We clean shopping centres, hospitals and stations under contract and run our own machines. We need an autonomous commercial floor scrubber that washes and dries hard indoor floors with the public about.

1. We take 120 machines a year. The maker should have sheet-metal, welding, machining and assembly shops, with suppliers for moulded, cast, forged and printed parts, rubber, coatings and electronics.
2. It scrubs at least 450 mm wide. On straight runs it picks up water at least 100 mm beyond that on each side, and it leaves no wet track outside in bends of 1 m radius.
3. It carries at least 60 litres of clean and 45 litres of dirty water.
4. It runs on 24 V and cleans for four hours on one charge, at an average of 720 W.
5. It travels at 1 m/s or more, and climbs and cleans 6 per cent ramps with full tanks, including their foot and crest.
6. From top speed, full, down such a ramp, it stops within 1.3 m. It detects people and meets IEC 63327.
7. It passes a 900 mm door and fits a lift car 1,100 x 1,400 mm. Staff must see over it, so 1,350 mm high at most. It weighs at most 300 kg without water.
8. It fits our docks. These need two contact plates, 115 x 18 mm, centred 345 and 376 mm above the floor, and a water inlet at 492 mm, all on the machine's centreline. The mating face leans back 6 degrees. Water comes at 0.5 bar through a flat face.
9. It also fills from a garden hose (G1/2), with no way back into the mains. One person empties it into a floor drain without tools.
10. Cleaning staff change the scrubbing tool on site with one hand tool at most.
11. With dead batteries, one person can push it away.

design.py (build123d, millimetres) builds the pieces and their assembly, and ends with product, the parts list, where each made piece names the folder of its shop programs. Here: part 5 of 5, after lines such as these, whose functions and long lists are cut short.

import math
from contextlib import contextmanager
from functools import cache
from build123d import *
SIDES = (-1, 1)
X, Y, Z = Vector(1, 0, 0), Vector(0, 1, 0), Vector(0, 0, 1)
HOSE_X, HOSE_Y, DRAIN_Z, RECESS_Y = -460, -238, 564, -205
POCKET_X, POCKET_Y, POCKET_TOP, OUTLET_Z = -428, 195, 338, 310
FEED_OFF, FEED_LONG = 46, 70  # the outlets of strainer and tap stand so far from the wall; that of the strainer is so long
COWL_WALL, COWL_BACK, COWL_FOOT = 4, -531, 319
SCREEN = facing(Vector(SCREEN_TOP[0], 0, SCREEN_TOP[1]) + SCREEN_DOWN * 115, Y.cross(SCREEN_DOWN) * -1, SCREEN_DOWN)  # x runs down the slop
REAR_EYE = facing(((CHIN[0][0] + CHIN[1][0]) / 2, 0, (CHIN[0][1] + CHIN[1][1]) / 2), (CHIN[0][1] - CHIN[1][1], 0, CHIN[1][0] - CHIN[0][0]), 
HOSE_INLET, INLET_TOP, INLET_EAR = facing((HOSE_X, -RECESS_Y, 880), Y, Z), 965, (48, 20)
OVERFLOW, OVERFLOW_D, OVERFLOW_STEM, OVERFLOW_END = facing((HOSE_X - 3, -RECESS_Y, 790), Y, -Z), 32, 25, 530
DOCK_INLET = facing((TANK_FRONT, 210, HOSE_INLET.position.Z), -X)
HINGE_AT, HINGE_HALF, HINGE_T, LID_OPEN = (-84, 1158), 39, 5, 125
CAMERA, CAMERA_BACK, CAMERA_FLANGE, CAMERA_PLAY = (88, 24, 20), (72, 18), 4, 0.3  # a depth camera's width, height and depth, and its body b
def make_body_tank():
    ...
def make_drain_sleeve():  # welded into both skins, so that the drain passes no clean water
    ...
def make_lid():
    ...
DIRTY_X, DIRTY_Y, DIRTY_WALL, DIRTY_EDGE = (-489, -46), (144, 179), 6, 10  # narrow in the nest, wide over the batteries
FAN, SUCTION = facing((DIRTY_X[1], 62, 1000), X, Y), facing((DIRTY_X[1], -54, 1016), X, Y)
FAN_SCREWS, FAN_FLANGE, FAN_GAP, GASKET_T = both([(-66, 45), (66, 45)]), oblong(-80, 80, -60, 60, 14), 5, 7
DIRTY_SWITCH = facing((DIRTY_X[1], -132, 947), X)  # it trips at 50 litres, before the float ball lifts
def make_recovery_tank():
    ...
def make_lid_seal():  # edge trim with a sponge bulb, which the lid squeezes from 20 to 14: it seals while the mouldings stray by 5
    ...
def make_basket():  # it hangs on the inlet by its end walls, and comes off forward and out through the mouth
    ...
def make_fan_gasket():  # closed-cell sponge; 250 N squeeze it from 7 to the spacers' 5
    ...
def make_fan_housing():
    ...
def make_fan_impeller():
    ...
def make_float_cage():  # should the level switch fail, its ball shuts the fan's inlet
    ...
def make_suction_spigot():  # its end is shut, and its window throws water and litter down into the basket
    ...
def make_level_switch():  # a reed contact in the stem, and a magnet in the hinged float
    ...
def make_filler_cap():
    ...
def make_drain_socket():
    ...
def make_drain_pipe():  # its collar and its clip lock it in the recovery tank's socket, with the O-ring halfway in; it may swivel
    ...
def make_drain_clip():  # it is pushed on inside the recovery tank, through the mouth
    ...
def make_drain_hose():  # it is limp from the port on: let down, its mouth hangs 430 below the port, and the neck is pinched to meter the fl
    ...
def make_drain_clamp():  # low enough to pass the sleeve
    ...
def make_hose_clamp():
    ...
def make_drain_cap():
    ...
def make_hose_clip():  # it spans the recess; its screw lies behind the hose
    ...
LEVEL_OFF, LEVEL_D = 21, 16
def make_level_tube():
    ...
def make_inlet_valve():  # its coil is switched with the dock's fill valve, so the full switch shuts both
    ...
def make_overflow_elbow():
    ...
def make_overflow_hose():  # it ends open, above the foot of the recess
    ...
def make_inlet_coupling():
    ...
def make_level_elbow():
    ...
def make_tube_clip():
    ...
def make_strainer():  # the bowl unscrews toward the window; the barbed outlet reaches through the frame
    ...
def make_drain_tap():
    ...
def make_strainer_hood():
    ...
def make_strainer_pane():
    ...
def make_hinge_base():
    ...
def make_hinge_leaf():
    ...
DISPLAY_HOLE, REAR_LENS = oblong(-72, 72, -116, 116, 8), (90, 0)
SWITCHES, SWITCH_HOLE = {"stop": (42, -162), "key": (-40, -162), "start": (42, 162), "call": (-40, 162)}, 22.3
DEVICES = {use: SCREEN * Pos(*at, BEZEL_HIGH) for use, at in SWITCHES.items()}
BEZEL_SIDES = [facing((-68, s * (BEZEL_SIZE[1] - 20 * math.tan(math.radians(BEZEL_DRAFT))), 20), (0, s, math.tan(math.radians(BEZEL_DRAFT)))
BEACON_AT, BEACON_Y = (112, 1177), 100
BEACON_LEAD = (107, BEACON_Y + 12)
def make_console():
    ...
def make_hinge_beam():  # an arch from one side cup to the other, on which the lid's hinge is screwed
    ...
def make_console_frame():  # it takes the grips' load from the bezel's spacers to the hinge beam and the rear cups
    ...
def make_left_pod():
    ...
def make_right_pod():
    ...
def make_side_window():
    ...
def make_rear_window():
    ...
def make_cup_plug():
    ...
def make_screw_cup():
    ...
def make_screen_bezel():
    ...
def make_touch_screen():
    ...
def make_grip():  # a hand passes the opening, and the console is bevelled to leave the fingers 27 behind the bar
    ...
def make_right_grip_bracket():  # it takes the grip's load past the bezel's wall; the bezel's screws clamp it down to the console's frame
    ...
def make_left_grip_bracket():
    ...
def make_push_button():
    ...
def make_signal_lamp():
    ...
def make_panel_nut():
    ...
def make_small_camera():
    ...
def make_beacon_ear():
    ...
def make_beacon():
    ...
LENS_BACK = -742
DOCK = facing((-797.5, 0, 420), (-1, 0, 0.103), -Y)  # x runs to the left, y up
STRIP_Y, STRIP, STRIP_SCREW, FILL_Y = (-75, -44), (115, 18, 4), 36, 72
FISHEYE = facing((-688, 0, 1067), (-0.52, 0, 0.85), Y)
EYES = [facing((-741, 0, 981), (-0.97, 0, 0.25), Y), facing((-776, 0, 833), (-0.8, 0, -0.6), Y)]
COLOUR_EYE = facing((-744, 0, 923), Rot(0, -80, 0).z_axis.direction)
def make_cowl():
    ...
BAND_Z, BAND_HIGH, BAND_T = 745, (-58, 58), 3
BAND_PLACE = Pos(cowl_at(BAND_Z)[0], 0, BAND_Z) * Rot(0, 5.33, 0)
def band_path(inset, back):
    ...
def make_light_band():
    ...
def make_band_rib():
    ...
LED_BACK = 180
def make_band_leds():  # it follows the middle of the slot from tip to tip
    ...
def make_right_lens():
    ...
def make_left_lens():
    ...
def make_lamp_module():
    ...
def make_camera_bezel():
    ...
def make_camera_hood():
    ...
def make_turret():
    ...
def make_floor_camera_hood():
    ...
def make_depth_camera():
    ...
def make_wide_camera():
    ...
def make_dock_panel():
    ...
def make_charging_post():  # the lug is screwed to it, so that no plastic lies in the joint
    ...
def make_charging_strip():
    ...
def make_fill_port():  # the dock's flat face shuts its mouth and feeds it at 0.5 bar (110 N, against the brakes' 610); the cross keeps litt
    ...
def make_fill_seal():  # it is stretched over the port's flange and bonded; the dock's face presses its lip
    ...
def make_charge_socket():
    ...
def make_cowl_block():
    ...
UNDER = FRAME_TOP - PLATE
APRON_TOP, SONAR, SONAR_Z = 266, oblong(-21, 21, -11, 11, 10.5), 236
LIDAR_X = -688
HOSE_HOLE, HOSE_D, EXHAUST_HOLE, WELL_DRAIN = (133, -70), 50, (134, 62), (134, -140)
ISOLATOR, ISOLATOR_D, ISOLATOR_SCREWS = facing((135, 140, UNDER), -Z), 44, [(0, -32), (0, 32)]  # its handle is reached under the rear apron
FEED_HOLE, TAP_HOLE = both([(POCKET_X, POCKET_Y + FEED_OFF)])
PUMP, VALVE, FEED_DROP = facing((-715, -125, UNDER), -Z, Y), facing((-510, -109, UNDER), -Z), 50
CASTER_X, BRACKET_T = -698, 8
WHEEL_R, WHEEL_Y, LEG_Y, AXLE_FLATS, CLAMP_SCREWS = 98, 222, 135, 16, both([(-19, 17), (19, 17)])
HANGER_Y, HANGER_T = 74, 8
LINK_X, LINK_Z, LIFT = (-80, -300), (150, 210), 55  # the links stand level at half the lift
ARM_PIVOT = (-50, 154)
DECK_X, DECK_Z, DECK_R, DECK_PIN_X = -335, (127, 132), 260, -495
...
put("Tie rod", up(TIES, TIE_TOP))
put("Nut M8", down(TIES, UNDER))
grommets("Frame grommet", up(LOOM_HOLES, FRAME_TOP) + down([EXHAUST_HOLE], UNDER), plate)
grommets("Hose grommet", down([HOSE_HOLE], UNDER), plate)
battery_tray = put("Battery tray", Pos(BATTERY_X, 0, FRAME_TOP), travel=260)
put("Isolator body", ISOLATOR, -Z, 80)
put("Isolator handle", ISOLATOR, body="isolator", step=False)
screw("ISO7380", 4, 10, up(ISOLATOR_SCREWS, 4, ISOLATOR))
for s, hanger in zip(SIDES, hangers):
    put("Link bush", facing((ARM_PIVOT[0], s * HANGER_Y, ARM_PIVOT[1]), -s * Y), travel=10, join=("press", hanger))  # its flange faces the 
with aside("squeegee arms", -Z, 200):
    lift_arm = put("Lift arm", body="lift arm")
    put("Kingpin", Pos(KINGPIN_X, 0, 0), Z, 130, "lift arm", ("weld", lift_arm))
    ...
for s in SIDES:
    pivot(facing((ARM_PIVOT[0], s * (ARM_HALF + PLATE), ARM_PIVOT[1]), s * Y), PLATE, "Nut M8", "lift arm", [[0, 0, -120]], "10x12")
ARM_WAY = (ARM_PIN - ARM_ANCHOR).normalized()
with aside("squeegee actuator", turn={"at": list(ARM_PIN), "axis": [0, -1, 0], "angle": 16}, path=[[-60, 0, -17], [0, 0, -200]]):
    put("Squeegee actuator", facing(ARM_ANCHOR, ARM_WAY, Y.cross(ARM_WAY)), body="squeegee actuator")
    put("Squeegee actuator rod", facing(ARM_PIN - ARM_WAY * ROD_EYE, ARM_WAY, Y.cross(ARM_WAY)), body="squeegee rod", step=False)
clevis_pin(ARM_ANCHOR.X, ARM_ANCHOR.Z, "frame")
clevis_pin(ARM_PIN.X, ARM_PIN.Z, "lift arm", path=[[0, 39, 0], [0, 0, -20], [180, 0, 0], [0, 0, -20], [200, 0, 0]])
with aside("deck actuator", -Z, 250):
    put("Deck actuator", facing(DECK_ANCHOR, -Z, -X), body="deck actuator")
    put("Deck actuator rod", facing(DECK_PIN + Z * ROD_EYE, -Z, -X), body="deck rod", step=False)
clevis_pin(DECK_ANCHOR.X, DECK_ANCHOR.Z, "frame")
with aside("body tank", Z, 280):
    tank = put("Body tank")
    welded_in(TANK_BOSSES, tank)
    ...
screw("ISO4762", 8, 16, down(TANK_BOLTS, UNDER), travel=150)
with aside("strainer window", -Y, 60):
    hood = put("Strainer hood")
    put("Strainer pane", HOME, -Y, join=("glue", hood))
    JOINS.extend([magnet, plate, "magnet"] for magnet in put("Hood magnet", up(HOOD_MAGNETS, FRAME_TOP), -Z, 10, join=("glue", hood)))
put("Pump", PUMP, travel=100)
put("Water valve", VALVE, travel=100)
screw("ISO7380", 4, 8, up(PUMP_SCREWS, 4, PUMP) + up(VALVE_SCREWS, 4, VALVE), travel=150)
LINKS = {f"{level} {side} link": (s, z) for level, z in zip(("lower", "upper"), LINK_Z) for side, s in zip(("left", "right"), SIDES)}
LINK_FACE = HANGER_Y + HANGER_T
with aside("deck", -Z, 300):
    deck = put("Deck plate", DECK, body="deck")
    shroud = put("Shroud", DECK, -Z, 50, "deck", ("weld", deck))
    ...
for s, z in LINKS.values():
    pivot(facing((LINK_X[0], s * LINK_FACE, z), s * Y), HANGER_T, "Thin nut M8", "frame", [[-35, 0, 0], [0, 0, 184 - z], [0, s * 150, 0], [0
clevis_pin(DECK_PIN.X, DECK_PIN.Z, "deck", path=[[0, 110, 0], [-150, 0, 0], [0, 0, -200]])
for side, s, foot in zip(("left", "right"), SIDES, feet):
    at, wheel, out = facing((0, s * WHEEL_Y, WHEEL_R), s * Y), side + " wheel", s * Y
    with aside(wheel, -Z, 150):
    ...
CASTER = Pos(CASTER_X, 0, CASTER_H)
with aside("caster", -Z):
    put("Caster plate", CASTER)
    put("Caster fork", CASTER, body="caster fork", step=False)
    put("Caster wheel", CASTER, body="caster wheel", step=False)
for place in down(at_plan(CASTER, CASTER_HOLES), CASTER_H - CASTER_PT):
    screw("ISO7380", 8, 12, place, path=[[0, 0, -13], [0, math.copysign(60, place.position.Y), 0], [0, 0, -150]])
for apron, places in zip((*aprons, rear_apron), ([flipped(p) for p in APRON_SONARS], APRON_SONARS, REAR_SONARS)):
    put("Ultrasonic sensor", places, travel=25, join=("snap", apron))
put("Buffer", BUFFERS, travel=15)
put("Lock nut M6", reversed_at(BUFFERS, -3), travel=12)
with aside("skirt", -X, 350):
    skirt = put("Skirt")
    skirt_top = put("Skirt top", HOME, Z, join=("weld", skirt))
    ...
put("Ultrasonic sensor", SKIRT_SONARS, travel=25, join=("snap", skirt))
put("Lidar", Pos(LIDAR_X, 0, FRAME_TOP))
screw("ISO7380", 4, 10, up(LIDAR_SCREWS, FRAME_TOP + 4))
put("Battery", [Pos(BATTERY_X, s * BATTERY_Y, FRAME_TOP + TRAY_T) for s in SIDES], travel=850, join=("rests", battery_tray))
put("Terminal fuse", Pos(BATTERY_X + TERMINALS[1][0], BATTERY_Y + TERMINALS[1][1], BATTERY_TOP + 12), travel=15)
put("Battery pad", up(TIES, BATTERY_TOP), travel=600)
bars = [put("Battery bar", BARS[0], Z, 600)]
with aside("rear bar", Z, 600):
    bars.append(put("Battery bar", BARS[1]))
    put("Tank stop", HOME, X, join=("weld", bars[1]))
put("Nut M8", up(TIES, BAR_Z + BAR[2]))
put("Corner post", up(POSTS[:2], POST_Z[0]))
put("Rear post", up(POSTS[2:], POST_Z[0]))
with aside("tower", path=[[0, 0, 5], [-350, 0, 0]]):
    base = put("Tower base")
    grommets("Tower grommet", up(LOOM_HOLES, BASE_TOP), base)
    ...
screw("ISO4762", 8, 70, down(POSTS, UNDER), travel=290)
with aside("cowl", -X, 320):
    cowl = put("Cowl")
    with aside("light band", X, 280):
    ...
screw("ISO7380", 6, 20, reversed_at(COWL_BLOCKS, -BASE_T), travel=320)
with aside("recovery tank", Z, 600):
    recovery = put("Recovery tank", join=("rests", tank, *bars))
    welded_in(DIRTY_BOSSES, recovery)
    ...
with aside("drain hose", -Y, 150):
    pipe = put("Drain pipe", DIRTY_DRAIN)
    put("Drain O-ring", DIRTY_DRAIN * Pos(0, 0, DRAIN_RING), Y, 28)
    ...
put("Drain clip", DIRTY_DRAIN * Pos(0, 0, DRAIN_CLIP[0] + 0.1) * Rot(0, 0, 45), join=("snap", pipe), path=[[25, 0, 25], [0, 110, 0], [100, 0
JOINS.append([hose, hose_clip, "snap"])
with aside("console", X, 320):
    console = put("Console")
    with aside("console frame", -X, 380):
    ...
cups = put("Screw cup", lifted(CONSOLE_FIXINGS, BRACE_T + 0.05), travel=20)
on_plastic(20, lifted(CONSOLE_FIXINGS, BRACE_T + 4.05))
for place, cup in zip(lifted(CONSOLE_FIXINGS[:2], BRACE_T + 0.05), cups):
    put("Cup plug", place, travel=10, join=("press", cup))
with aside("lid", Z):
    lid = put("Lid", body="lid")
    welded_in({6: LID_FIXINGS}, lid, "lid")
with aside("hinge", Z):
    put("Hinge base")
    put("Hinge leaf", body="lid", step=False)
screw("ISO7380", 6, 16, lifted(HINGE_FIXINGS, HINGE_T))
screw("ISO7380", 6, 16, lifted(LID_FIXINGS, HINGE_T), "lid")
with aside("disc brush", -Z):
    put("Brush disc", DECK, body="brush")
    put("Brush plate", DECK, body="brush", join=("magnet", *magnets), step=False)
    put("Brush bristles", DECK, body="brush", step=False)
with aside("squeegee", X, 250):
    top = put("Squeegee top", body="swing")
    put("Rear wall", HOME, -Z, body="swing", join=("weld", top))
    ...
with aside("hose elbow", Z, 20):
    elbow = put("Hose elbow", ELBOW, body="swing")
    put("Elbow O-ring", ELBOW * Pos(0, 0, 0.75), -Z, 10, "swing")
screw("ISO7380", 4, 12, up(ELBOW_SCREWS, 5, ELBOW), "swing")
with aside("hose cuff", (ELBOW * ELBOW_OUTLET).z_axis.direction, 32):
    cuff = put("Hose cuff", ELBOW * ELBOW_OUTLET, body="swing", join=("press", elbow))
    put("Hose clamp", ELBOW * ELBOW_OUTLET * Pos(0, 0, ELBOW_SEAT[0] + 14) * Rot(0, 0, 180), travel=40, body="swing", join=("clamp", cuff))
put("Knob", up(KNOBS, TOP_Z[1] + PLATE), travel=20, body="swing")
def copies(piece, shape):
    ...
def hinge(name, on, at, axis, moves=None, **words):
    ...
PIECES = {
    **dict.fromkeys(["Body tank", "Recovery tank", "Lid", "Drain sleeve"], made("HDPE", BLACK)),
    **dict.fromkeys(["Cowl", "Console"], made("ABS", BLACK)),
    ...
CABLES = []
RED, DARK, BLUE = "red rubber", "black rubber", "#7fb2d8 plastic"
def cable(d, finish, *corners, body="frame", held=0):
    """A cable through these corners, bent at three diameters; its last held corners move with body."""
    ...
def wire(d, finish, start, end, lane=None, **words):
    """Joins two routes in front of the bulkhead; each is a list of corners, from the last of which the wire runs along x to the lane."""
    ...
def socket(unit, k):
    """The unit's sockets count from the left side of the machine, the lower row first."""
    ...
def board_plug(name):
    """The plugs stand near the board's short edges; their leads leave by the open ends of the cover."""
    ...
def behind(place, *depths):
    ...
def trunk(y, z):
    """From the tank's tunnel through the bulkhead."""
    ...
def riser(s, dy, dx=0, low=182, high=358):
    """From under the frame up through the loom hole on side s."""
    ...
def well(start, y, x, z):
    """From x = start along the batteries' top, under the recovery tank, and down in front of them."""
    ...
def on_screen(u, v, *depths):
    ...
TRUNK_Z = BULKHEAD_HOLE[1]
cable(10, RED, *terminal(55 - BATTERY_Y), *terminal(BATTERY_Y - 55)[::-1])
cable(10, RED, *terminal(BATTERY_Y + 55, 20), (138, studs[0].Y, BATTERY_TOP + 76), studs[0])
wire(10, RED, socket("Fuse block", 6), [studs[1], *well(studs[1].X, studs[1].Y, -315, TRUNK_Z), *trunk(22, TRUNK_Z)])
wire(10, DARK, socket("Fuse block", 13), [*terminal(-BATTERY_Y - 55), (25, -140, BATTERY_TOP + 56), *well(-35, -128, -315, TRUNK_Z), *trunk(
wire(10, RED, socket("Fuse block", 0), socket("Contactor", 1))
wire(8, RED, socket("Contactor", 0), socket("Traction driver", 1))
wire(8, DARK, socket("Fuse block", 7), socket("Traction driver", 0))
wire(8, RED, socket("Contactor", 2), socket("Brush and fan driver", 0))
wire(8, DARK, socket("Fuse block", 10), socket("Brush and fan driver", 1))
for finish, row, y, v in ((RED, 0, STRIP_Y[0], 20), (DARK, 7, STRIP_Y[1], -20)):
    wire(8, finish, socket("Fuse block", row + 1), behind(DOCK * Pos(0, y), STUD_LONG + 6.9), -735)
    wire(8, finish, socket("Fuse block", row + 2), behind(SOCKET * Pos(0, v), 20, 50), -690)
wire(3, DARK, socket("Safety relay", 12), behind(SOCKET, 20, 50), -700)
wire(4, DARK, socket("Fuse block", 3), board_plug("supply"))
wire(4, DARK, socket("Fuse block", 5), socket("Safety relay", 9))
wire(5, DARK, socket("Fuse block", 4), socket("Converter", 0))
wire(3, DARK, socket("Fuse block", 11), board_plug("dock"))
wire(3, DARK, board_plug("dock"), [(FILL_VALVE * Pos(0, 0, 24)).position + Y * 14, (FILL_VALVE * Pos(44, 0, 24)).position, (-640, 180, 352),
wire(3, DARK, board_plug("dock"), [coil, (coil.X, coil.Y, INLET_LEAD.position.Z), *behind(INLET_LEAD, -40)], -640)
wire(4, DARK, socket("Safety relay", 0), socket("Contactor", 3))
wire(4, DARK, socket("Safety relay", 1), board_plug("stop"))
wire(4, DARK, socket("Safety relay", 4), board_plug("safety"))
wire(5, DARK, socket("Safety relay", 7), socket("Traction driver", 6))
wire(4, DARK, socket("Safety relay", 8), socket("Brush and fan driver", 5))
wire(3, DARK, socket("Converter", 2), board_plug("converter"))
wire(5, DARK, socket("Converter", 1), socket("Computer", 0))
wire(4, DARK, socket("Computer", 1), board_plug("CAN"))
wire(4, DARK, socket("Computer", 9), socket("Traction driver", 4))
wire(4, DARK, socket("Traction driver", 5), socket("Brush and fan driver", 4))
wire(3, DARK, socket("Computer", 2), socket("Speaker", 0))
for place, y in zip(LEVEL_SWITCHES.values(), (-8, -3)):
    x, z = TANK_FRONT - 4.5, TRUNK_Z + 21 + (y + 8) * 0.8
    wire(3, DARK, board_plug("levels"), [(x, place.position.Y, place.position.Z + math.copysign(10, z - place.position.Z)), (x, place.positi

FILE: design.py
for s, k in zip(SIDES, (2, 3)):
    lead = [(0, s * (WHEEL_Y + LEAD_Z), WHEEL_R), (0, s * 72, WHEEL_R), (-56, s * 72, WHEEL_R), (-56, s * 130, WHEEL_R), (-56, s * 130, 182), (-520, s * 130, 182)]
    wire(7, DARK, socket("Traction driver", k), [*lead, *riser(s, 11, 8)])
    wire(4, DARK, socket("Safety relay", k + 8), [(0, s * 183, WHEEL_R + BRAKE_R), (0, s * 183, 190), (-540, s * 183, 190), *riser(s, 14, -2, 190)])
    cable(1.5, DARK, (0, s * (WHEEL_Y + 2), WHEEL_R), (0, s * (WHEEL_Y + 54), WHEEL_R))  # encoder
    sonars = [p if s < 0 else flipped(p) for p in SKIRT_SONARS[3::-1]] + [flipped(p) if s < 0 else p for p in APRON_SONARS] + [REAR_SONARS[s > 0]]
    backs = [behind(p, 21.4)[0] for p in sonars]
    for k in (0, 1, 2, 4, 5, 6, 7):  # the bus runs from sensor to sensor
        cable(3, DARK, *backs[k:k + 2])
    cable(3, DARK, backs[4], (-430, s * 255, SONAR_Z), (-520, s * 255, SONAR_Z), backs[3])
    wire(3, DARK, board_plug("left sonars" if s < 0 else "right sonars"), [backs[0], (-782, s * 84, 165), (-630, s * 84, 165), *riser(s, 8, -12, 165)])
    wire(3, DARK, board_plug("lamps"), [(LENS_BACK + 4, s * 216, 380)], -700)
wire(3, DARK, board_plug("lamps"), [(BAND_PLACE * Pos(*band_path(COWL_WALL + BAND_T + 2.4, LED_BACK - 10)[0][:2], 54)).position, (-597, 215, 775)], -680)
wire(4, DARK, board_plug("pump"), [(-760, -125, UNDER - FEED_DROP), (-776, -125, UNDER - FEED_DROP), (-776, -125, 172), (-640, -100, 172), *riser(-1, -2, -12, 172)])
wire(4, DARK, board_plug("valve"), [*((VALVE.position.X, y, z) for y, z in ((-95, 240), (-72, 240), (-72, 196))), *riser(-1, -2, 12, 196)])
wire(4, DARK, socket("Safety relay", 2), [*behind(STRIP_LEAD, -RIM_T, 50), (-640, -240, 156), *riser(-1, -12, 0, 156)])
for d, unit, s, dx in ((5, socket("Computer", 3), 1, 0), (3, socket("Safety relay", 6), -1, -7)):
    wire(d, DARK, unit, [(LIDAR_X + 30, s * 20, 279), (-638, s * 20, 279), *riser(s, -10, dx, 279)])
for eye, k in zip(EYES, (4, 5)):
    wire(4, DARK, socket("Computer", k), behind(eye, CAMERA[2], 66), -655)
wire(3, DARK, socket("Computer", 6), behind(COLOUR_EYE, 16), -700)
wire(3, DARK, socket("Computer", 7), behind(FISHEYE, 27, 80), -690)

low = TRUNK_Z - 12
wire(4, DARK, board_plug("deck actuator"), [(DECK_PIN_X, 42, DECK_ANCHOR.Z - 20), (DECK_PIN_X, 42, 357), (-463, 42, 357), (-463, 42, low), *trunk(12, low)], body="deck actuator", held=2)
wire(4, DARK, board_plug("squeegee actuator"), [(ARM_ANCHOR.X + 20, 46, 232), (-250, 46, 232), (-348, 52, 232), (-348, 52, low), (-440, 4, low), *trunk(4, low)], body="squeegee actuator", held=2)
wire(8, DARK, socket("Brush and fan driver", 2), [(-405, -55, 345), (-405, -82, 345), (-345, -82, 335), (-345, -76, TRUNK_Z), (-440, -8, TRUNK_Z), *trunk(-8, TRUNK_Z)], body="deck", held=2)
wire(8, DARK, socket("Brush and fan driver", 3), [(FAN * Pos(44, 0, 86)).position, (FAN * Pos(80, 0, 86)).position, *well(DIRTY_X[1] + 86, 142, -326, TRUNK_Z), (-420, 8, TRUNK_Z), *trunk(8, TRUNK_Z)])
lamp_leads = [[*behind(SCREEN * side, 16, 50), *on_screen(-58, s * 134, 26, 120)] for s, side in zip(SIDES, BEZEL_SIDES)]
for s, leads in zip(SIDES, (
        ((3, board_plug("levels"), behind(DIRTY_SWITCH, -6, -30)), (4, socket("Safety relay", 3), on_screen(*SWITCHES["stop"], 47, 140)), (4, board_plug("key"), on_screen(*SWITCHES["key"], 45, 130)),
         (3, board_plug("console"), lamp_leads[0])),
        ((4, socket("Computer", 8), on_screen(40, 100, 26, 130)), (3, socket("Safety relay", 5), on_screen(*SWITCHES["start"], 36, 130)), (3, board_plug("console"), on_screen(*SWITCHES["call"], 36, 130)),
         (3, board_plug("console"), lamp_leads[1]), (3, board_plug("console"), [(*BEACON_LEAD, BEACON_AT[1] - 2), (*BEACON_LEAD, 1085), (60, 170, 1000)])))):
    for k, (d, unit, end) in enumerate(leads):
        x, y = 10 * k - 10, s * (154 + 5 * k)
        wire(d, DARK, unit, [*end, (x, y, 860), *well(x, y, -314 - 4.5 * k, TRUNK_Z + 11), *trunk(s * (3 + 5 * k), TRUNK_Z + 11)])
cable(3, DARK, *on_screen(0, 0, 26, 66), *behind(REAR_EYE, 50, CAMERA[2]))
cable(2, DARK, *on_screen(55, 0, 26, 36), *on_screen(*REAR_LENS, 36, 16))

# hoses: dock to fill valve and tank; strainer to pump, valve and brush; squeegee to recovery tank; fan to the floor
FEED_Z, HOSE_REACH = UNDER - FEED_DROP, math.hypot(HOSE_HOLE[0] - SPIGOT_X, HOSE_HOLE[1]) / math.cos(math.radians(ELBOW_RISE))
valve_in, valve_out = ((FILL_VALVE * Pos(s * 32, 0, FEED_DROP)).position for s in SIDES)
cable(14, BLUE, *behind(DOCK * Pos(0, FILL_Y), 44, 102), (valve_in.X, 0, valve_in.Z), valve_in)
cable(14, BLUE, valve_out, *((valve_out.X, DOCK_INLET.position.Y, z) for z in (valve_out.Z, DOCK_INLET.position.Z)), *behind(DOCK_INLET, -26))
cable(12, BLUE, (*FEED_HOLE, OUTLET_Z - FEED_LONG), (*FEED_HOLE, 200), (POCKET_X - 20, -164, 204), (-530, -141, FEED_Z), (-614, -141, FEED_Z))
FEED_BOW = 55  # the deck's hose bows up over the raised deck, and still has slack when the deck has sunk to the end of its float
feed_in, feed_out = ((VALVE * Pos(s * 32, 0, FEED_DROP)).position for s in SIDES)
cable(12, BLUE, (-614, feed_in.Y, FEED_Z), feed_in)
cable(12, BLUE, feed_out, feed_out + X * 12, *((DECK_X + NOZZLE_AT[0], NOZZLE_AT[1], z) for z in (FEED_Z + FEED_BOW, DECK_Z[1] + 26)), body="deck", held=1)
cable(42, DARK, *behind(SUCTION, -36), (125, SUCTION.position.Y, SUCTION.position.Z), (125, HOSE_HOLE[1], 600), (*HOSE_HOLE, 330), (ELBOW * ELBOW_OUTLET * Pos(0, 0, HOSE_REACH)).position, (ELBOW * ELBOW_OUTLET * Pos(0, 0, CUFF_END)).position, body="swing", held=2)
cable(38, DARK, (FAN * Pos(0, -100, 40)).position, (FAN * Pos(0, -180, 40)).position, (125, EXHAUST_HOLE[1], 620), (*EXHAUST_HOLE, 330), (*EXHAUST_HOLE, 235))


if __name__ == "__main__":
    assembly = Compound(children=[
        *copies("Frame plate", make_frame_plate()),  # Frame plate
        *copies("Rail", make_rail()),  # Rail
        *copies("Cross tube", make_cross_tube()),  # Cross tube
        *copies("Caster bracket", make_caster_bracket()),  # Caster bracket
        *copies("Actuator lug", make_actuator_lug()),  # Actuator lug
        *copies("Hanger", make_hanger()),  # Hanger
        *copies("Wheel leg", make_wheel_leg()),  # Wheel leg
        *copies("Leg foot", make_leg_foot()),  # Leg foot
        *copies("Gantry", make_gantry()),  # Gantry
        *copies("Left apron", make_left_apron()),  # Left apron
        *copies("Right apron", make_right_apron()),  # Right apron
        *copies("Rear apron", make_rear_apron()),  # Rear apron
        *copies("Tie rod", make_tie_rod()),  # Tie rod
        *copies("Nut M8", make_nut("Nut M8")),  # Nut M8
        *copies("Frame grommet", make_grommet("Frame grommet")),  # Frame grommet
        *copies("Hose grommet", make_grommet("Hose grommet")),  # Hose grommet
        *copies("Isolator body", make_isolator_body()),  # Isolator body
        *copies("Isolator handle", make_isolator_handle()),  # Isolator handle
        *copies("Port grommet", make_grommet("Port grommet")),  # Port grommet
        *copies("Link bush", make_bush(10, HANGER_T)),  # Link bush
        *copies("Lift arm", make_lift_arm()),  # Lift arm
        *copies("Kingpin", make_kingpin()),  # Kingpin
        *copies("Spring post", make_spring_post()),  # Spring post
        *copies("Arm lug", make_arm_lug()),  # Arm lug
        *copies("Swing stop", make_swing_stop()),  # Swing stop
        *copies("Swing arm", make_swing_arm()),  # Swing arm
        *copies("Swing hub", make_swing_hub()),  # Swing hub
        *copies("Swing bush", make_bush(KINGPIN_D, 11)),  # Swing bush
        *copies("End washer", ring(8.4, 28, 0, 5)),  # End washer
        *copies("Cap screw M8x20", make_screw("ISO4762", 8, 20)),  # Cap screw M8x20
        *copies("Centring spring", make_centring_spring()),  # Centring spring
        *copies("Shoulder screw 6x10", make_shoulder_screw("6x10")),  # Shoulder screw 6x10
        *copies("Thin nut M5", make_nut("Thin nut M5")),  # Thin nut M5
        *copies("Shoulder screw 10x10", make_shoulder_screw("10x10")),  # Shoulder screw 10x10
        *copies("Shoulder screw 10x12", make_shoulder_screw("10x12")),  # Shoulder screw 10x12
        *copies("Squeegee actuator", make_actuator()),  # Squeegee actuator
        *copies("Squeegee actuator rod", make_actuator_rod()),  # Squeegee actuator rod
        *copies("Clevis pin", make_clevis_pin()),  # Clevis pin
        *copies("E-clip", make_e_clip()),  # E-clip
        *copies("Deck actuator", make_actuator()),  # Deck actuator
        *copies("Deck actuator rod", make_actuator_rod()),  # Deck actuator rod
        *copies("Body tank", make_body_tank()),  # Body tank
        *copies("Tank boss M8", make_boss(8)),  # Tank boss M8
        *copies("Tank boss M6", make_boss(6)),  # Tank boss M6

        *copies("Strainer", make_strainer()),  # Strainer
        *copies("Drain tap", make_drain_tap()),  # Drain tap
        *copies("Hose barb", make_hose_barb()),  # Hose barb
        *copies("Drain sleeve", make_drain_sleeve()),  # Drain sleeve
        *copies("Level switch", make_level_switch()),  # Level switch
        *copies("Filler cap", make_filler_cap()),  # Filler cap
        *copies("Level tube", make_level_tube()),  # Level tube
        *copies("Tube clip", make_tube_clip()),  # Tube clip
        *copies("Level elbow", make_level_elbow()),  # Level elbow
        *copies("Lead grommet", make_grommet("Lead grommet")),  # Lead grommet
        *copies("Inlet valve", make_inlet_valve()),  # Inlet valve
        *copies("Overflow grommet", make_grommet("Overflow grommet")),  # Overflow grommet
        *copies("Overflow elbow", make_overflow_elbow()),  # Overflow elbow
        *copies("Overflow hose", make_overflow_hose()),  # Overflow hose
        *copies("Inlet coupling", make_inlet_coupling()),  # Inlet coupling
        *copies("Washer M6", ring(6.4, 12, 0, 1.6)),  # Washer M6
        *copies("Button screw M6x16", make_screw("ISO7380", 6, 16)),  # Button screw M6x16
        *copies("Hose clip", make_hose_clip()),  # Hose clip
        *copies("Cap screw M8x16", make_screw("ISO4762", 8, 16)),  # Cap screw M8x16
        *copies("Strainer hood", make_strainer_hood()),  # Strainer hood
        *copies("Strainer pane", make_strainer_pane()),  # Strainer pane
        *copies("Hood magnet", make_round(10, 3)),  # Hood magnet
        *copies("Pump", make_pump()),  # Pump
        *copies("Water valve", make_water_valve()),  # Water valve
        *copies("Button screw M4x8", make_screw("ISO7380", 4, 8)),  # Button screw M4x8
        *copies("Deck plate", make_deck_plate()),  # Deck plate
        *copies("Shroud", make_shroud()),  # Shroud
        *copies("Deck lug", make_deck_lug()),  # Deck lug
        *copies("Float lug", make_float_lug()),  # Float lug
        *copies("Blade arm", make_blade_arm()),  # Blade arm
        *copies("Roller boss", make_roller_boss()),  # Roller boss
        *copies("Brush motor", make_brush_motor()),  # Brush motor
        *copies("Brush shaft", make_brush_shaft()),  # Brush shaft
        *copies("Button screw M8x20", make_screw("ISO7380", 8, 20)),  # Button screw M8x20
        *copies("Shaft key", make_shaft_key()),  # Shaft key
        *copies("Brush hub", make_brush_hub()),  # Brush hub
        *copies("Cap screw M8x12", make_screw("ISO4762", 8, 12)),  # Cap screw M8x12
        *copies("Disc magnet", make_round(20, 5)),  # Disc magnet
        *copies("Front bristles", make_front_bristles()),  # Front bristles
        *copies("Button screw M4x12", make_screw("ISO7380", 4, 12)),  # Button screw M4x12
        *copies("Lock nut M4", make_nut("Lock nut M4")),  # Lock nut M4
        *copies("Roller", make_roller()),  # Roller
        *copies("Shoulder screw 8x25", make_shoulder_screw("8x25")),  # Shoulder screw 8x25
        *copies("Blade holder", make_blade_holder()),  # Blade holder
        *copies("Blade nose", make_blade_nose()),  # Blade nose
        *copies("Button screw M6x10", make_screw("ISO7380", 6, 10)),  # Button screw M6x10
        *copies("Side blade", make_side_blade()),  # Side blade
        *copies("Blade strip", make_blade_strip()),  # Blade strip
        *copies("Button screw M4x10", make_screw("ISO7380", 4, 10)),  # Button screw M4x10
        *copies("Deck link", make_deck_link()),  # Deck link
        *copies("Thin nut M8", make_nut("Thin nut M8")),  # Thin nut M8
        *copies("Axle", make_axle()),  # Axle
        *copies("Stator", make_stator()),  # Stator
        *copies("Wheel shell", make_wheel_shell()),  # Wheel shell
        *copies("Tyre", make_tyre()),  # Tyre
        *copies("Magnet ring", make_magnet_ring()),  # Magnet ring
        *copies("Shaft seal", make_shaft_seal()),  # Shaft seal
        *copies("Bearing outer ring", make_outer_ring()),  # Bearing outer ring
        *copies("Bearing inner ring", make_inner_ring()),  # Bearing inner ring
        *copies("Shim ring", ring(AXLE_D + 0.1, 28, 0, SHIM)),  # Shim ring
        *copies("Encoder", make_encoder()),  # Encoder
        *copies("Wheel cover", make_wheel_cover()),  # Wheel cover
        *copies("Cover O-ring", make_o_ring(2 * CAN_R, 1.5)),  # Cover O-ring
        *copies("Button screw M4x16", make_screw("ISO7380", 4, 16)),  # Button screw M4x16
        *copies("Wheel cap", make_wheel_cap()),  # Wheel cap
        *copies("Encoder magnet", make_round(6, 2.5)),  # Encoder magnet
        *copies("Cap O-ring", make_o_ring(21, 1.5)),  # Cap O-ring
        *copies("Button screw M3x8", make_screw("ISO7380", 3, 8)),  # Button screw M3x8
        *copies("Brake body", make_brake_body()),  # Brake body
        *copies("Brake disc", make_brake_disc()),  # Brake disc
        *copies("Axle clamp", make_axle_clamp()),  # Axle clamp
        *copies("Cap screw M8x35", make_screw("ISO4762", 8, 35)),  # Cap screw M8x35
        *copies("Caster plate", make_caster_plate()),  # Caster plate
        *copies("Caster fork", make_caster_fork()),  # Caster fork
        *copies("Caster wheel", make_caster_wheel()),  # Caster wheel
        *copies("Button screw M8x12", make_screw("ISO7380", 8, 12)),  # Button screw M8x12
        *copies("Ultrasonic sensor", make_sonar()),  # Ultrasonic sensor
        *copies("Buffer", make_buffer()),  # Buffer
        *copies("Lock nut M6", make_nut("Lock nut M6")),  # Lock nut M6
        *copies("Skirt", make_skirt()),  # Skirt
        *copies("Skirt top", make_skirt_top()),  # Skirt top
        *copies("Skirt spacer", make_skirt_spacer()),  # Skirt spacer
        *copies("Bumper plate", make_bumper_plate()),  # Bumper plate
        *copies("Bumper rim", make_bumper_rim()),  # Bumper rim
        *copies("Contact strip", make_contact_strip()),  # Contact strip
        *copies("Bumper end", make_bumper_end()),  # Bumper end
        *copies("Lidar", make_lidar()),  # Lidar
        *copies("Battery tray", make_battery_tray()),  # Battery tray
        *copies("Battery", make_battery()),  # Battery
        *copies("Terminal fuse", make_terminal_fuse()),  # Terminal fuse
        *copies("Battery pad", make_battery_pad()),  # Battery pad
        *copies("Battery bar", make_battery_bar()),  # Battery bar
        *copies("Tank stop", make_tank_stop()),  # Tank stop
        *copies("Corner post", make_corner_post()),  # Corner post
        *copies("Rear post", make_rear_post()),  # Rear post
        *copies("Tower base", make_tower_base()),  # Tower base
        *copies("Tower grommet", make_grommet("Tower grommet")),  # Tower grommet
        *copies("Bulkhead", make_bulkhead()),  # Bulkhead
        *copies("Bulkhead rib", make_bulkhead_rib()),  # Bulkhead rib
        *copies("Cowl seal", make_cowl_seal()),  # Cowl seal
        *copies("Bulkhead grommet", make_grommet("Bulkhead grommet")),  # Bulkhead grommet
        *copies("Trunk grommet", make_grommet("Trunk grommet")),  # Trunk grommet
        *copies("Dock grommet", make_grommet("Dock grommet")),  # Dock grommet
        *copies("Stud grommet", make_grommet("Stud grommet")),  # Stud grommet
        *copies("Standoff", ring(3, 4.2, 0, STANDOFF)),  # Standoff
        *copies("Controller board", make_controller_board()),  # Controller board
        *copies("Board cover", make_board_cover()),  # Board cover
        *copies("Button screw M4x6", make_screw("ISO7380", 4, 6)),  # Button screw M4x6
        *copies("Traction driver", make_unit("Traction driver")),  # Traction driver
        *copies("Brush and fan driver", make_unit("Brush and fan driver")),  # Brush and fan driver
        *copies("Contactor", make_unit("Contactor")),  # Contactor
        *copies("Fuse block", make_unit("Fuse block")),  # Fuse block
        *copies("Safety relay", make_unit("Safety relay")),  # Safety relay
        *copies("Converter", make_unit("Converter")),  # Converter
        *copies("Computer", make_unit("Computer")),  # Computer
        *copies("Speaker", make_unit("Speaker")),  # Speaker
        *copies("Button screw M6x12", make_screw("ISO7380", 6, 12)),  # Button screw M6x12
        *copies("Cap screw M8x70", make_screw("ISO4762", 8, 70)),  # Cap screw M8x70
        *copies("Cowl", make_cowl()),  # Cowl
        *copies("Light band", make_light_band()),  # Light band
        *copies("Band LED strip", make_band_leds()),  # Band LED strip
        *copies("Band rib", make_band_rib()),  # Band rib
        *copies("Cowl block", make_cowl_block()),  # Cowl block
        *copies("Ear block", make_ear_block()),  # Ear block
        *copies("Left lens", make_left_lens()),  # Left lens
        *copies("Lamp module", make_lamp_module()),  # Lamp module
        *copies("Right lens", make_right_lens()),  # Right lens
        *copies("Dock panel", make_dock_panel()),  # Dock panel
        *copies("Charging strip", make_charging_strip()),  # Charging strip
        *copies("Charging post", make_charging_post()),  # Charging post
        *copies("Fill port", make_fill_port()),  # Fill port
        *copies("Fill seal", make_fill_seal()),  # Fill seal
        *copies("Camera bezel", make_camera_bezel()),  # Camera bezel
        *copies("Camera hood", make_camera_hood()),  # Camera hood
        *copies("Floor camera hood", make_floor_camera_hood()),  # Floor camera hood
        *copies("Turret", make_turret()),  # Turret
        *copies("Depth camera", make_depth_camera()),  # Depth camera
        *copies("Small camera", make_small_camera()),  # Small camera
        *copies("Wide camera", make_wide_camera()),  # Wide camera
        *copies("Charge socket", make_charge_socket()),  # Charge socket
        *copies("Ball stud", make_ball_stud()),  # Ball stud
        *copies("Button screw M6x20", make_screw("ISO7380", 6, 20)),  # Button screw M6x20
        *copies("Recovery tank", make_recovery_tank()),  # Recovery tank
        *copies("Drain socket", make_drain_socket()),  # Drain socket
        *copies("Suction grommet", make_grommet("Suction grommet")),  # Suction grommet
        *copies("Float cage", make_float_cage()),  # Float cage
        *copies("Basket", make_basket()),  # Basket
        *copies("Suction spigot", make_suction_spigot()),  # Suction spigot
        *copies("Fan gasket", make_fan_gasket()),  # Fan gasket
        *copies("Fan spacer", ring(6.4, 10, 0, FAN_GAP)),  # Fan spacer
        *copies("Fan housing", make_fan_housing()),  # Fan housing
        *copies("Fan impeller", make_fan_impeller()),  # Fan impeller
        *copies("Lid seal", make_lid_seal()),  # Lid seal
        *copies("Drain hose", make_drain_hose()),  # Drain hose
        *copies("Drain pipe", make_drain_pipe()),  # Drain pipe
        *copies("Drain O-ring", make_o_ring(31, 3)),  # Drain O-ring
        *copies("Drain clamp", make_drain_clamp()),  # Drain clamp
        *copies("Drain clip", make_drain_clip()),  # Drain clip
        *copies("Drain cap", make_drain_cap()),  # Drain cap
        *copies("Console", make_console()),  # Console
        *copies("Console frame", make_console_frame()),  # Console frame
        *copies("Hinge beam", make_hinge_beam()),  # Hinge beam
        *copies("Rear window", make_rear_window()),  # Rear window
        *copies("Left pod", make_left_pod()),  # Left pod
        *copies("Right pod", make_right_pod()),  # Right pod
        *copies("Tapping screw 3.5x16", make_tapping_screw(3.5, 16)),  # Tapping screw 3.5x16
        *copies("Side window", make_side_window()),  # Side window
        *copies("Bezel spacer", make_bezel_spacer()),  # Bezel spacer
        *copies("Screen bezel", make_screen_bezel()),  # Screen bezel
        *copies("Grip", make_grip()),  # Grip
        *copies("Left grip bracket", make_left_grip_bracket()),  # Left grip bracket
        *copies("Right grip bracket", make_right_grip_bracket()),  # Right grip bracket
        *copies("Tapping screw 4.8x22", make_tapping_screw(4.8, 22)),  # Tapping screw 4.8x22
        *copies("Touch screen", make_touch_screen()),  # Touch screen
        *copies("Lamp gasket", ring(22, 34, -0.2, 0.8)),  # Lamp gasket
        *copies("Signal lamp", make_signal_lamp()),  # Signal lamp
        *copies("Panel nut", make_panel_nut()),  # Panel nut
        *copies("Push button", make_push_button()),  # Push button
        *copies("Stop body", make_stop_body()),  # Stop body
        *copies("Stop head", make_stop_head()),  # Stop head
        *copies("Stop nut", make_stop_nut()),  # Stop nut
        *copies("Stop contacts", make_stop_contacts()),  # Stop contacts
        *copies("Key head", make_key_head()),  # Key head
        *copies("Key lock", make_key_lock()),  # Key lock
        *copies("Key nut", make_key_nut()),  # Key nut
        *copies("Key contacts", make_key_contacts()),  # Key contacts
        *copies("Button screw M6x60", make_screw("ISO7380", 6, 60)),  # Button screw M6x60
        *copies("Beacon", make_beacon()),  # Beacon
        *copies("Beacon ear", make_beacon_ear()),  # Beacon ear
        *copies("Screw cup", make_screw_cup()),  # Screw cup
        *copies("Cup plug", make_cup_plug()),  # Cup plug
        *copies("Lid", make_lid()),  # Lid
        *copies("Hinge base", make_hinge_base()),  # Hinge base
        *copies("Hinge leaf", make_hinge_leaf()),  # Hinge leaf
        *copies("Brush disc", make_brush_disc()),  # Brush disc
        *copies("Brush plate", make_brush_plate()),  # Brush plate
        *copies("Brush bristles", make_brush_bristles()),  # Brush bristles
        *copies("Squeegee top", make_squeegee_top()),  # Squeegee top
        *copies("Rear wall", make_rear_wall()),  # Rear wall
        *copies("Front wall", make_front_wall()),  # Front wall
        *copies("Support bracket", make_support_bracket()),  # Support bracket
        *copies("Roller seat", make_roller_seat()),  # Roller seat
        *copies("Rear blade", make_rear_blade()),  # Rear blade
        *copies("Rear band", make_rear_band()),  # Rear band
        *copies("Front blade", make_front_blade()),  # Front blade
        *copies("Front band", make_front_band()),  # Front band
        *copies("Support wheel", make_support_wheel()),  # Support wheel
        *copies("Nut M6", make_nut("Nut M6")),  # Nut M6
        *copies("Hose elbow", make_hose_elbow()),  # Hose elbow
        *copies("Elbow O-ring", make_o_ring(38, 2)),  # Elbow O-ring
        *copies("Hose cuff", make_hose_cuff()),  # Hose cuff
        *copies("Hose clamp", make_hose_clamp()),  # Hose clamp
        *copies("Knob", make_knob()),  # Knob
    ])
    product = {
        "name": "Autonomous floor scrubber",
        "yearly": 120,
        "pieces": {name: piece if "bought" in piece else {"folder": name.lower().replace(" ", "_"), **piece} for name, piece in PIECES.items()},
        "bodies": BODIES,
        "joins": JOINS,
        "joints": [
            *(hinge(f"{side} wheel", "frame", (0, s * WHEEL_Y, WHEEL_R), -Y) for side, s in zip(("left", "right"), SIDES)),
            hinge("caster swivel", "frame", CASTER.position, Z, "caster fork"),
            hinge("caster wheel", "caster fork", (CASTER_X - CASTER_OFF, 0, CASTER_D / 2), -Y),
            hinge("deck actuator", "frame", DECK_ANCHOR, Y),
            {"name": "deck lift", "type": "slide", "on": "deck actuator", "moves": "deck rod", "at": list(DECK_PIN), "axis": [0, 0, -1], "range": [0, LIFT]},
            *(hinge(name, "frame", (LINK_X[0], s * (LINK_FACE + 5), z), -Y) for name, (s, z) in LINKS.items()),
            hinge("deck", "lower left link", (LINK_X[1], -LINK_FACE - 5, LINK_Z[0] + LIFT / 2), Y),
            hinge("brush", "deck", (DECK_X, 0, DECK_Z[1]), Z),
            *(hinge(f"deck roller {k + 1}", "deck", (DECK_X + x, y, DECK_Z[1] + 24), Z) for k, (x, y) in enumerate(DECK_ROLLERS)),
            hinge("squeegee actuator", "frame", ARM_ANCHOR, Y),
            {"name": "squeegee lift", "type": "slide", "on": "squeegee actuator", "moves": "squeegee rod", "at": list(ARM_PIN), "axis": list(-ARM_WAY), "range": [0, ARM_STROKE]},
            hinge("lift arm", "frame", (ARM_PIVOT[0], 0, ARM_PIVOT[1]), -Y),
            hinge("squeegee swing", "lift arm", (KINGPIN_X, 0, SWING_Z + 24), Z, "swing", range=[-SWING, SWING]),
            *(hinge(f"end roller {k + 1}", "swing", (x, y, TOP_Z[1] + SEAT_HIGH + 12), Z) for k, (x, y) in enumerate(END_ROLLERS)),
            *(hinge(f"support wheel {k + 1}", "swing", (SUPPORT_X, s * (SUPPORT_Y + 18), SUPPORT_Z), -Y) for k, s in enumerate(SIDES)),
            hinge("fan", "frame", (FAN * Pos(0, 0, 80)).position, X, "impeller"),
            {"name": "stop", "type": "slide", "on": "frame", "moves": "stop", "at": list(DEVICES["stop"].position), "axis": list(-SCREEN.z_axis.direction), "range": [0, STOP_TRAVEL], "holds_by": ["Stop body-1", "Stop head-1"]},
            hinge("key", "frame", DEVICES["key"].position, SCREEN.z_axis.direction, range=[-90, 0], holds_by=["Key head-1", "Key lock-1"]),
            hinge("isolator", "frame", ISOLATOR.position, Z, range=[0, 90], holds_by=["Isolator body-1", "Isolator handle-1"]),
            hinge("lid", "frame", (HINGE_AT[0], 0, HINGE_AT[1]), Y, range=[0, LID_OPEN], holds_by=["Hinge base-1", "Hinge leaf-1"]),
        ],
        "loops": [
            *({"between": [name, "deck"], "at": [LINK_X[1], s * (LINK_FACE + 5), z + LIFT / 2], "axis": [0, 1, 0]} for name, (s, z) in list(LINKS.items())[1:]),
            {"between": ["deck rod", "deck"], "at": list(DECK_PIN), "axis": [0, 1, 0]},
            {"between": ["squeegee rod", "lift arm"], "at": list(ARM_PIN), "axis": [0, 1, 0]},
        ],
        "stops": [{"joint": "squeegee swing", "at": s * SWING, "between": [swing_arm, stop]} for s, stop in zip(SIDES, swing_stops)] + [{"joint": "lid", "at": at, "between": [lid, other]} for at, other in ((0, seal), (LID_OPEN, console))],
        "springs": [{"copy": spring, "from": ["lift arm", [SPRING_X[0], 0, SPRING_Z]], "to": ["swing", [SPRING_X[1], 0, SPRING_Z]]}],
        "drives": [
            *({"joint": f"{side} wheel", "by": [f"Stator-{k}", f"Magnet ring-{k}"], "rated": 20, "peak": 45, "speed": 702, "brake": True} for k, side in ((1, "left"), (2, "right"))),
            {"joint": "brush", "by": ["Brush motor-1", "Brush shaft-1"], "rated": 24, "peak": 60, "speed": 1080},
            {"joint": "deck lift", "by": ["Deck actuator-1", "Deck actuator rod-1"], "rated": 750, "peak": 1000, "speed": 15, "brake": True},
            {"joint": "squeegee lift", "by": ["Squeegee actuator-1", "Squeegee actuator rod-1"], "rated": 750, "peak": 1000, "speed": 5, "brake": True},
            {"joint": "fan", "by": ["Fan housing-1", "Fan impeller-1"], "rated": 0.22, "peak": 0.5, "speed": 96000},
        ],
        "rolls": {"along": [-1, 0, 0], "wheels": [["left wheel", "Tyre-1"], ["right wheel", "Tyre-2"], ["caster wheel", "Caster wheel-1"]]},
        "tools": [{"on": "Brush disc-1", "at": [DECK_X, 0, LIFT], "payload_kg": 0}],  # it carries nothing: the deck's own 27.7 kg press it on the floor
        "carries": [{"on": [tank], "newtons": 690}, {"on": [recovery], "newtons": 490}],  # 70 and 50 litres of water

        "cables": CABLES,
        "order": STEPS[0],
        "show": [
            {"move": {"key": -90}, "light": True, "seconds": 0.4},
            {"move": {"deck lift": LIFT, "caster swivel": 180, "brush": 360, "fan": 720}, "seconds": 1.2},
            {"move": {"roll": 700, "brush": 1800, "fan": 3600, "squeegee swing": 18}, "seconds": 1.6, "steady": True},
            {"move": {"roll": 1400, "brush": 3240, "fan": 6480, "squeegee swing": -18}, "seconds": 1.6, "steady": True},
            {"move": {"deck lift": 0, "squeegee lift": ARM_STROKE, "squeegee swing": 0}, "seconds": 1.2},
            {"move": {"lid": 60}, "seconds": 1},
            {"move": {"lid": 0, "squeegee lift": 0}, "seconds": 0.8},
        ],
        # 720 W is the mean in economy mode (brush 300, fan 220, wheels and brakes 100, the rest 100); the ratings of all loads add up to 1600 W.
        # At those 30 A the traction batteries give 125 Ah: 4.2 hours to their cut-off, 3.8 until the tools rise at 10 %, and 3.3 if the dock calls at 80 %.
        "spec": {"size": [1160, 790, 1210], "grams": 254000, "volts": 24, "watts": 720, "run_hours": 4,
                 "flows": [{"of": "water", "bar": 0.5, "in": list((DOCK * Pos(0, FILL_Y, -8)).position), "out": list(behind(DOCK * Pos(0, FILL_Y), 41)[0]), "bore": 6},  # dock to fill hose
                           {"of": "water", "bar": 0.05, "in": list(behind(DOCK_INLET, -20)[0]), "out": [*FEED_HOLE, OUTLET_Z - FEED_LONG + 3], "bore": 6},  # fill hose to feed hose
                           {"of": "water", "bar": 0.05, "in": list(behind(SUCTION, -30)[0]), "out": [HOSE_X, HOSE_Y, 940], "bore": 25},  # suction hose to drain hose
                           {"of": "water", "bar": 0.05, "in": [HOSE_X, LEVEL_OFF - RECESS_Y, INLET_TOP + 50], "out": [OVERFLOW.position.X, LEVEL_OFF - RECESS_Y, OVERFLOW_END + 5], "bore": 6}]},  # garden hose to overflow
    }
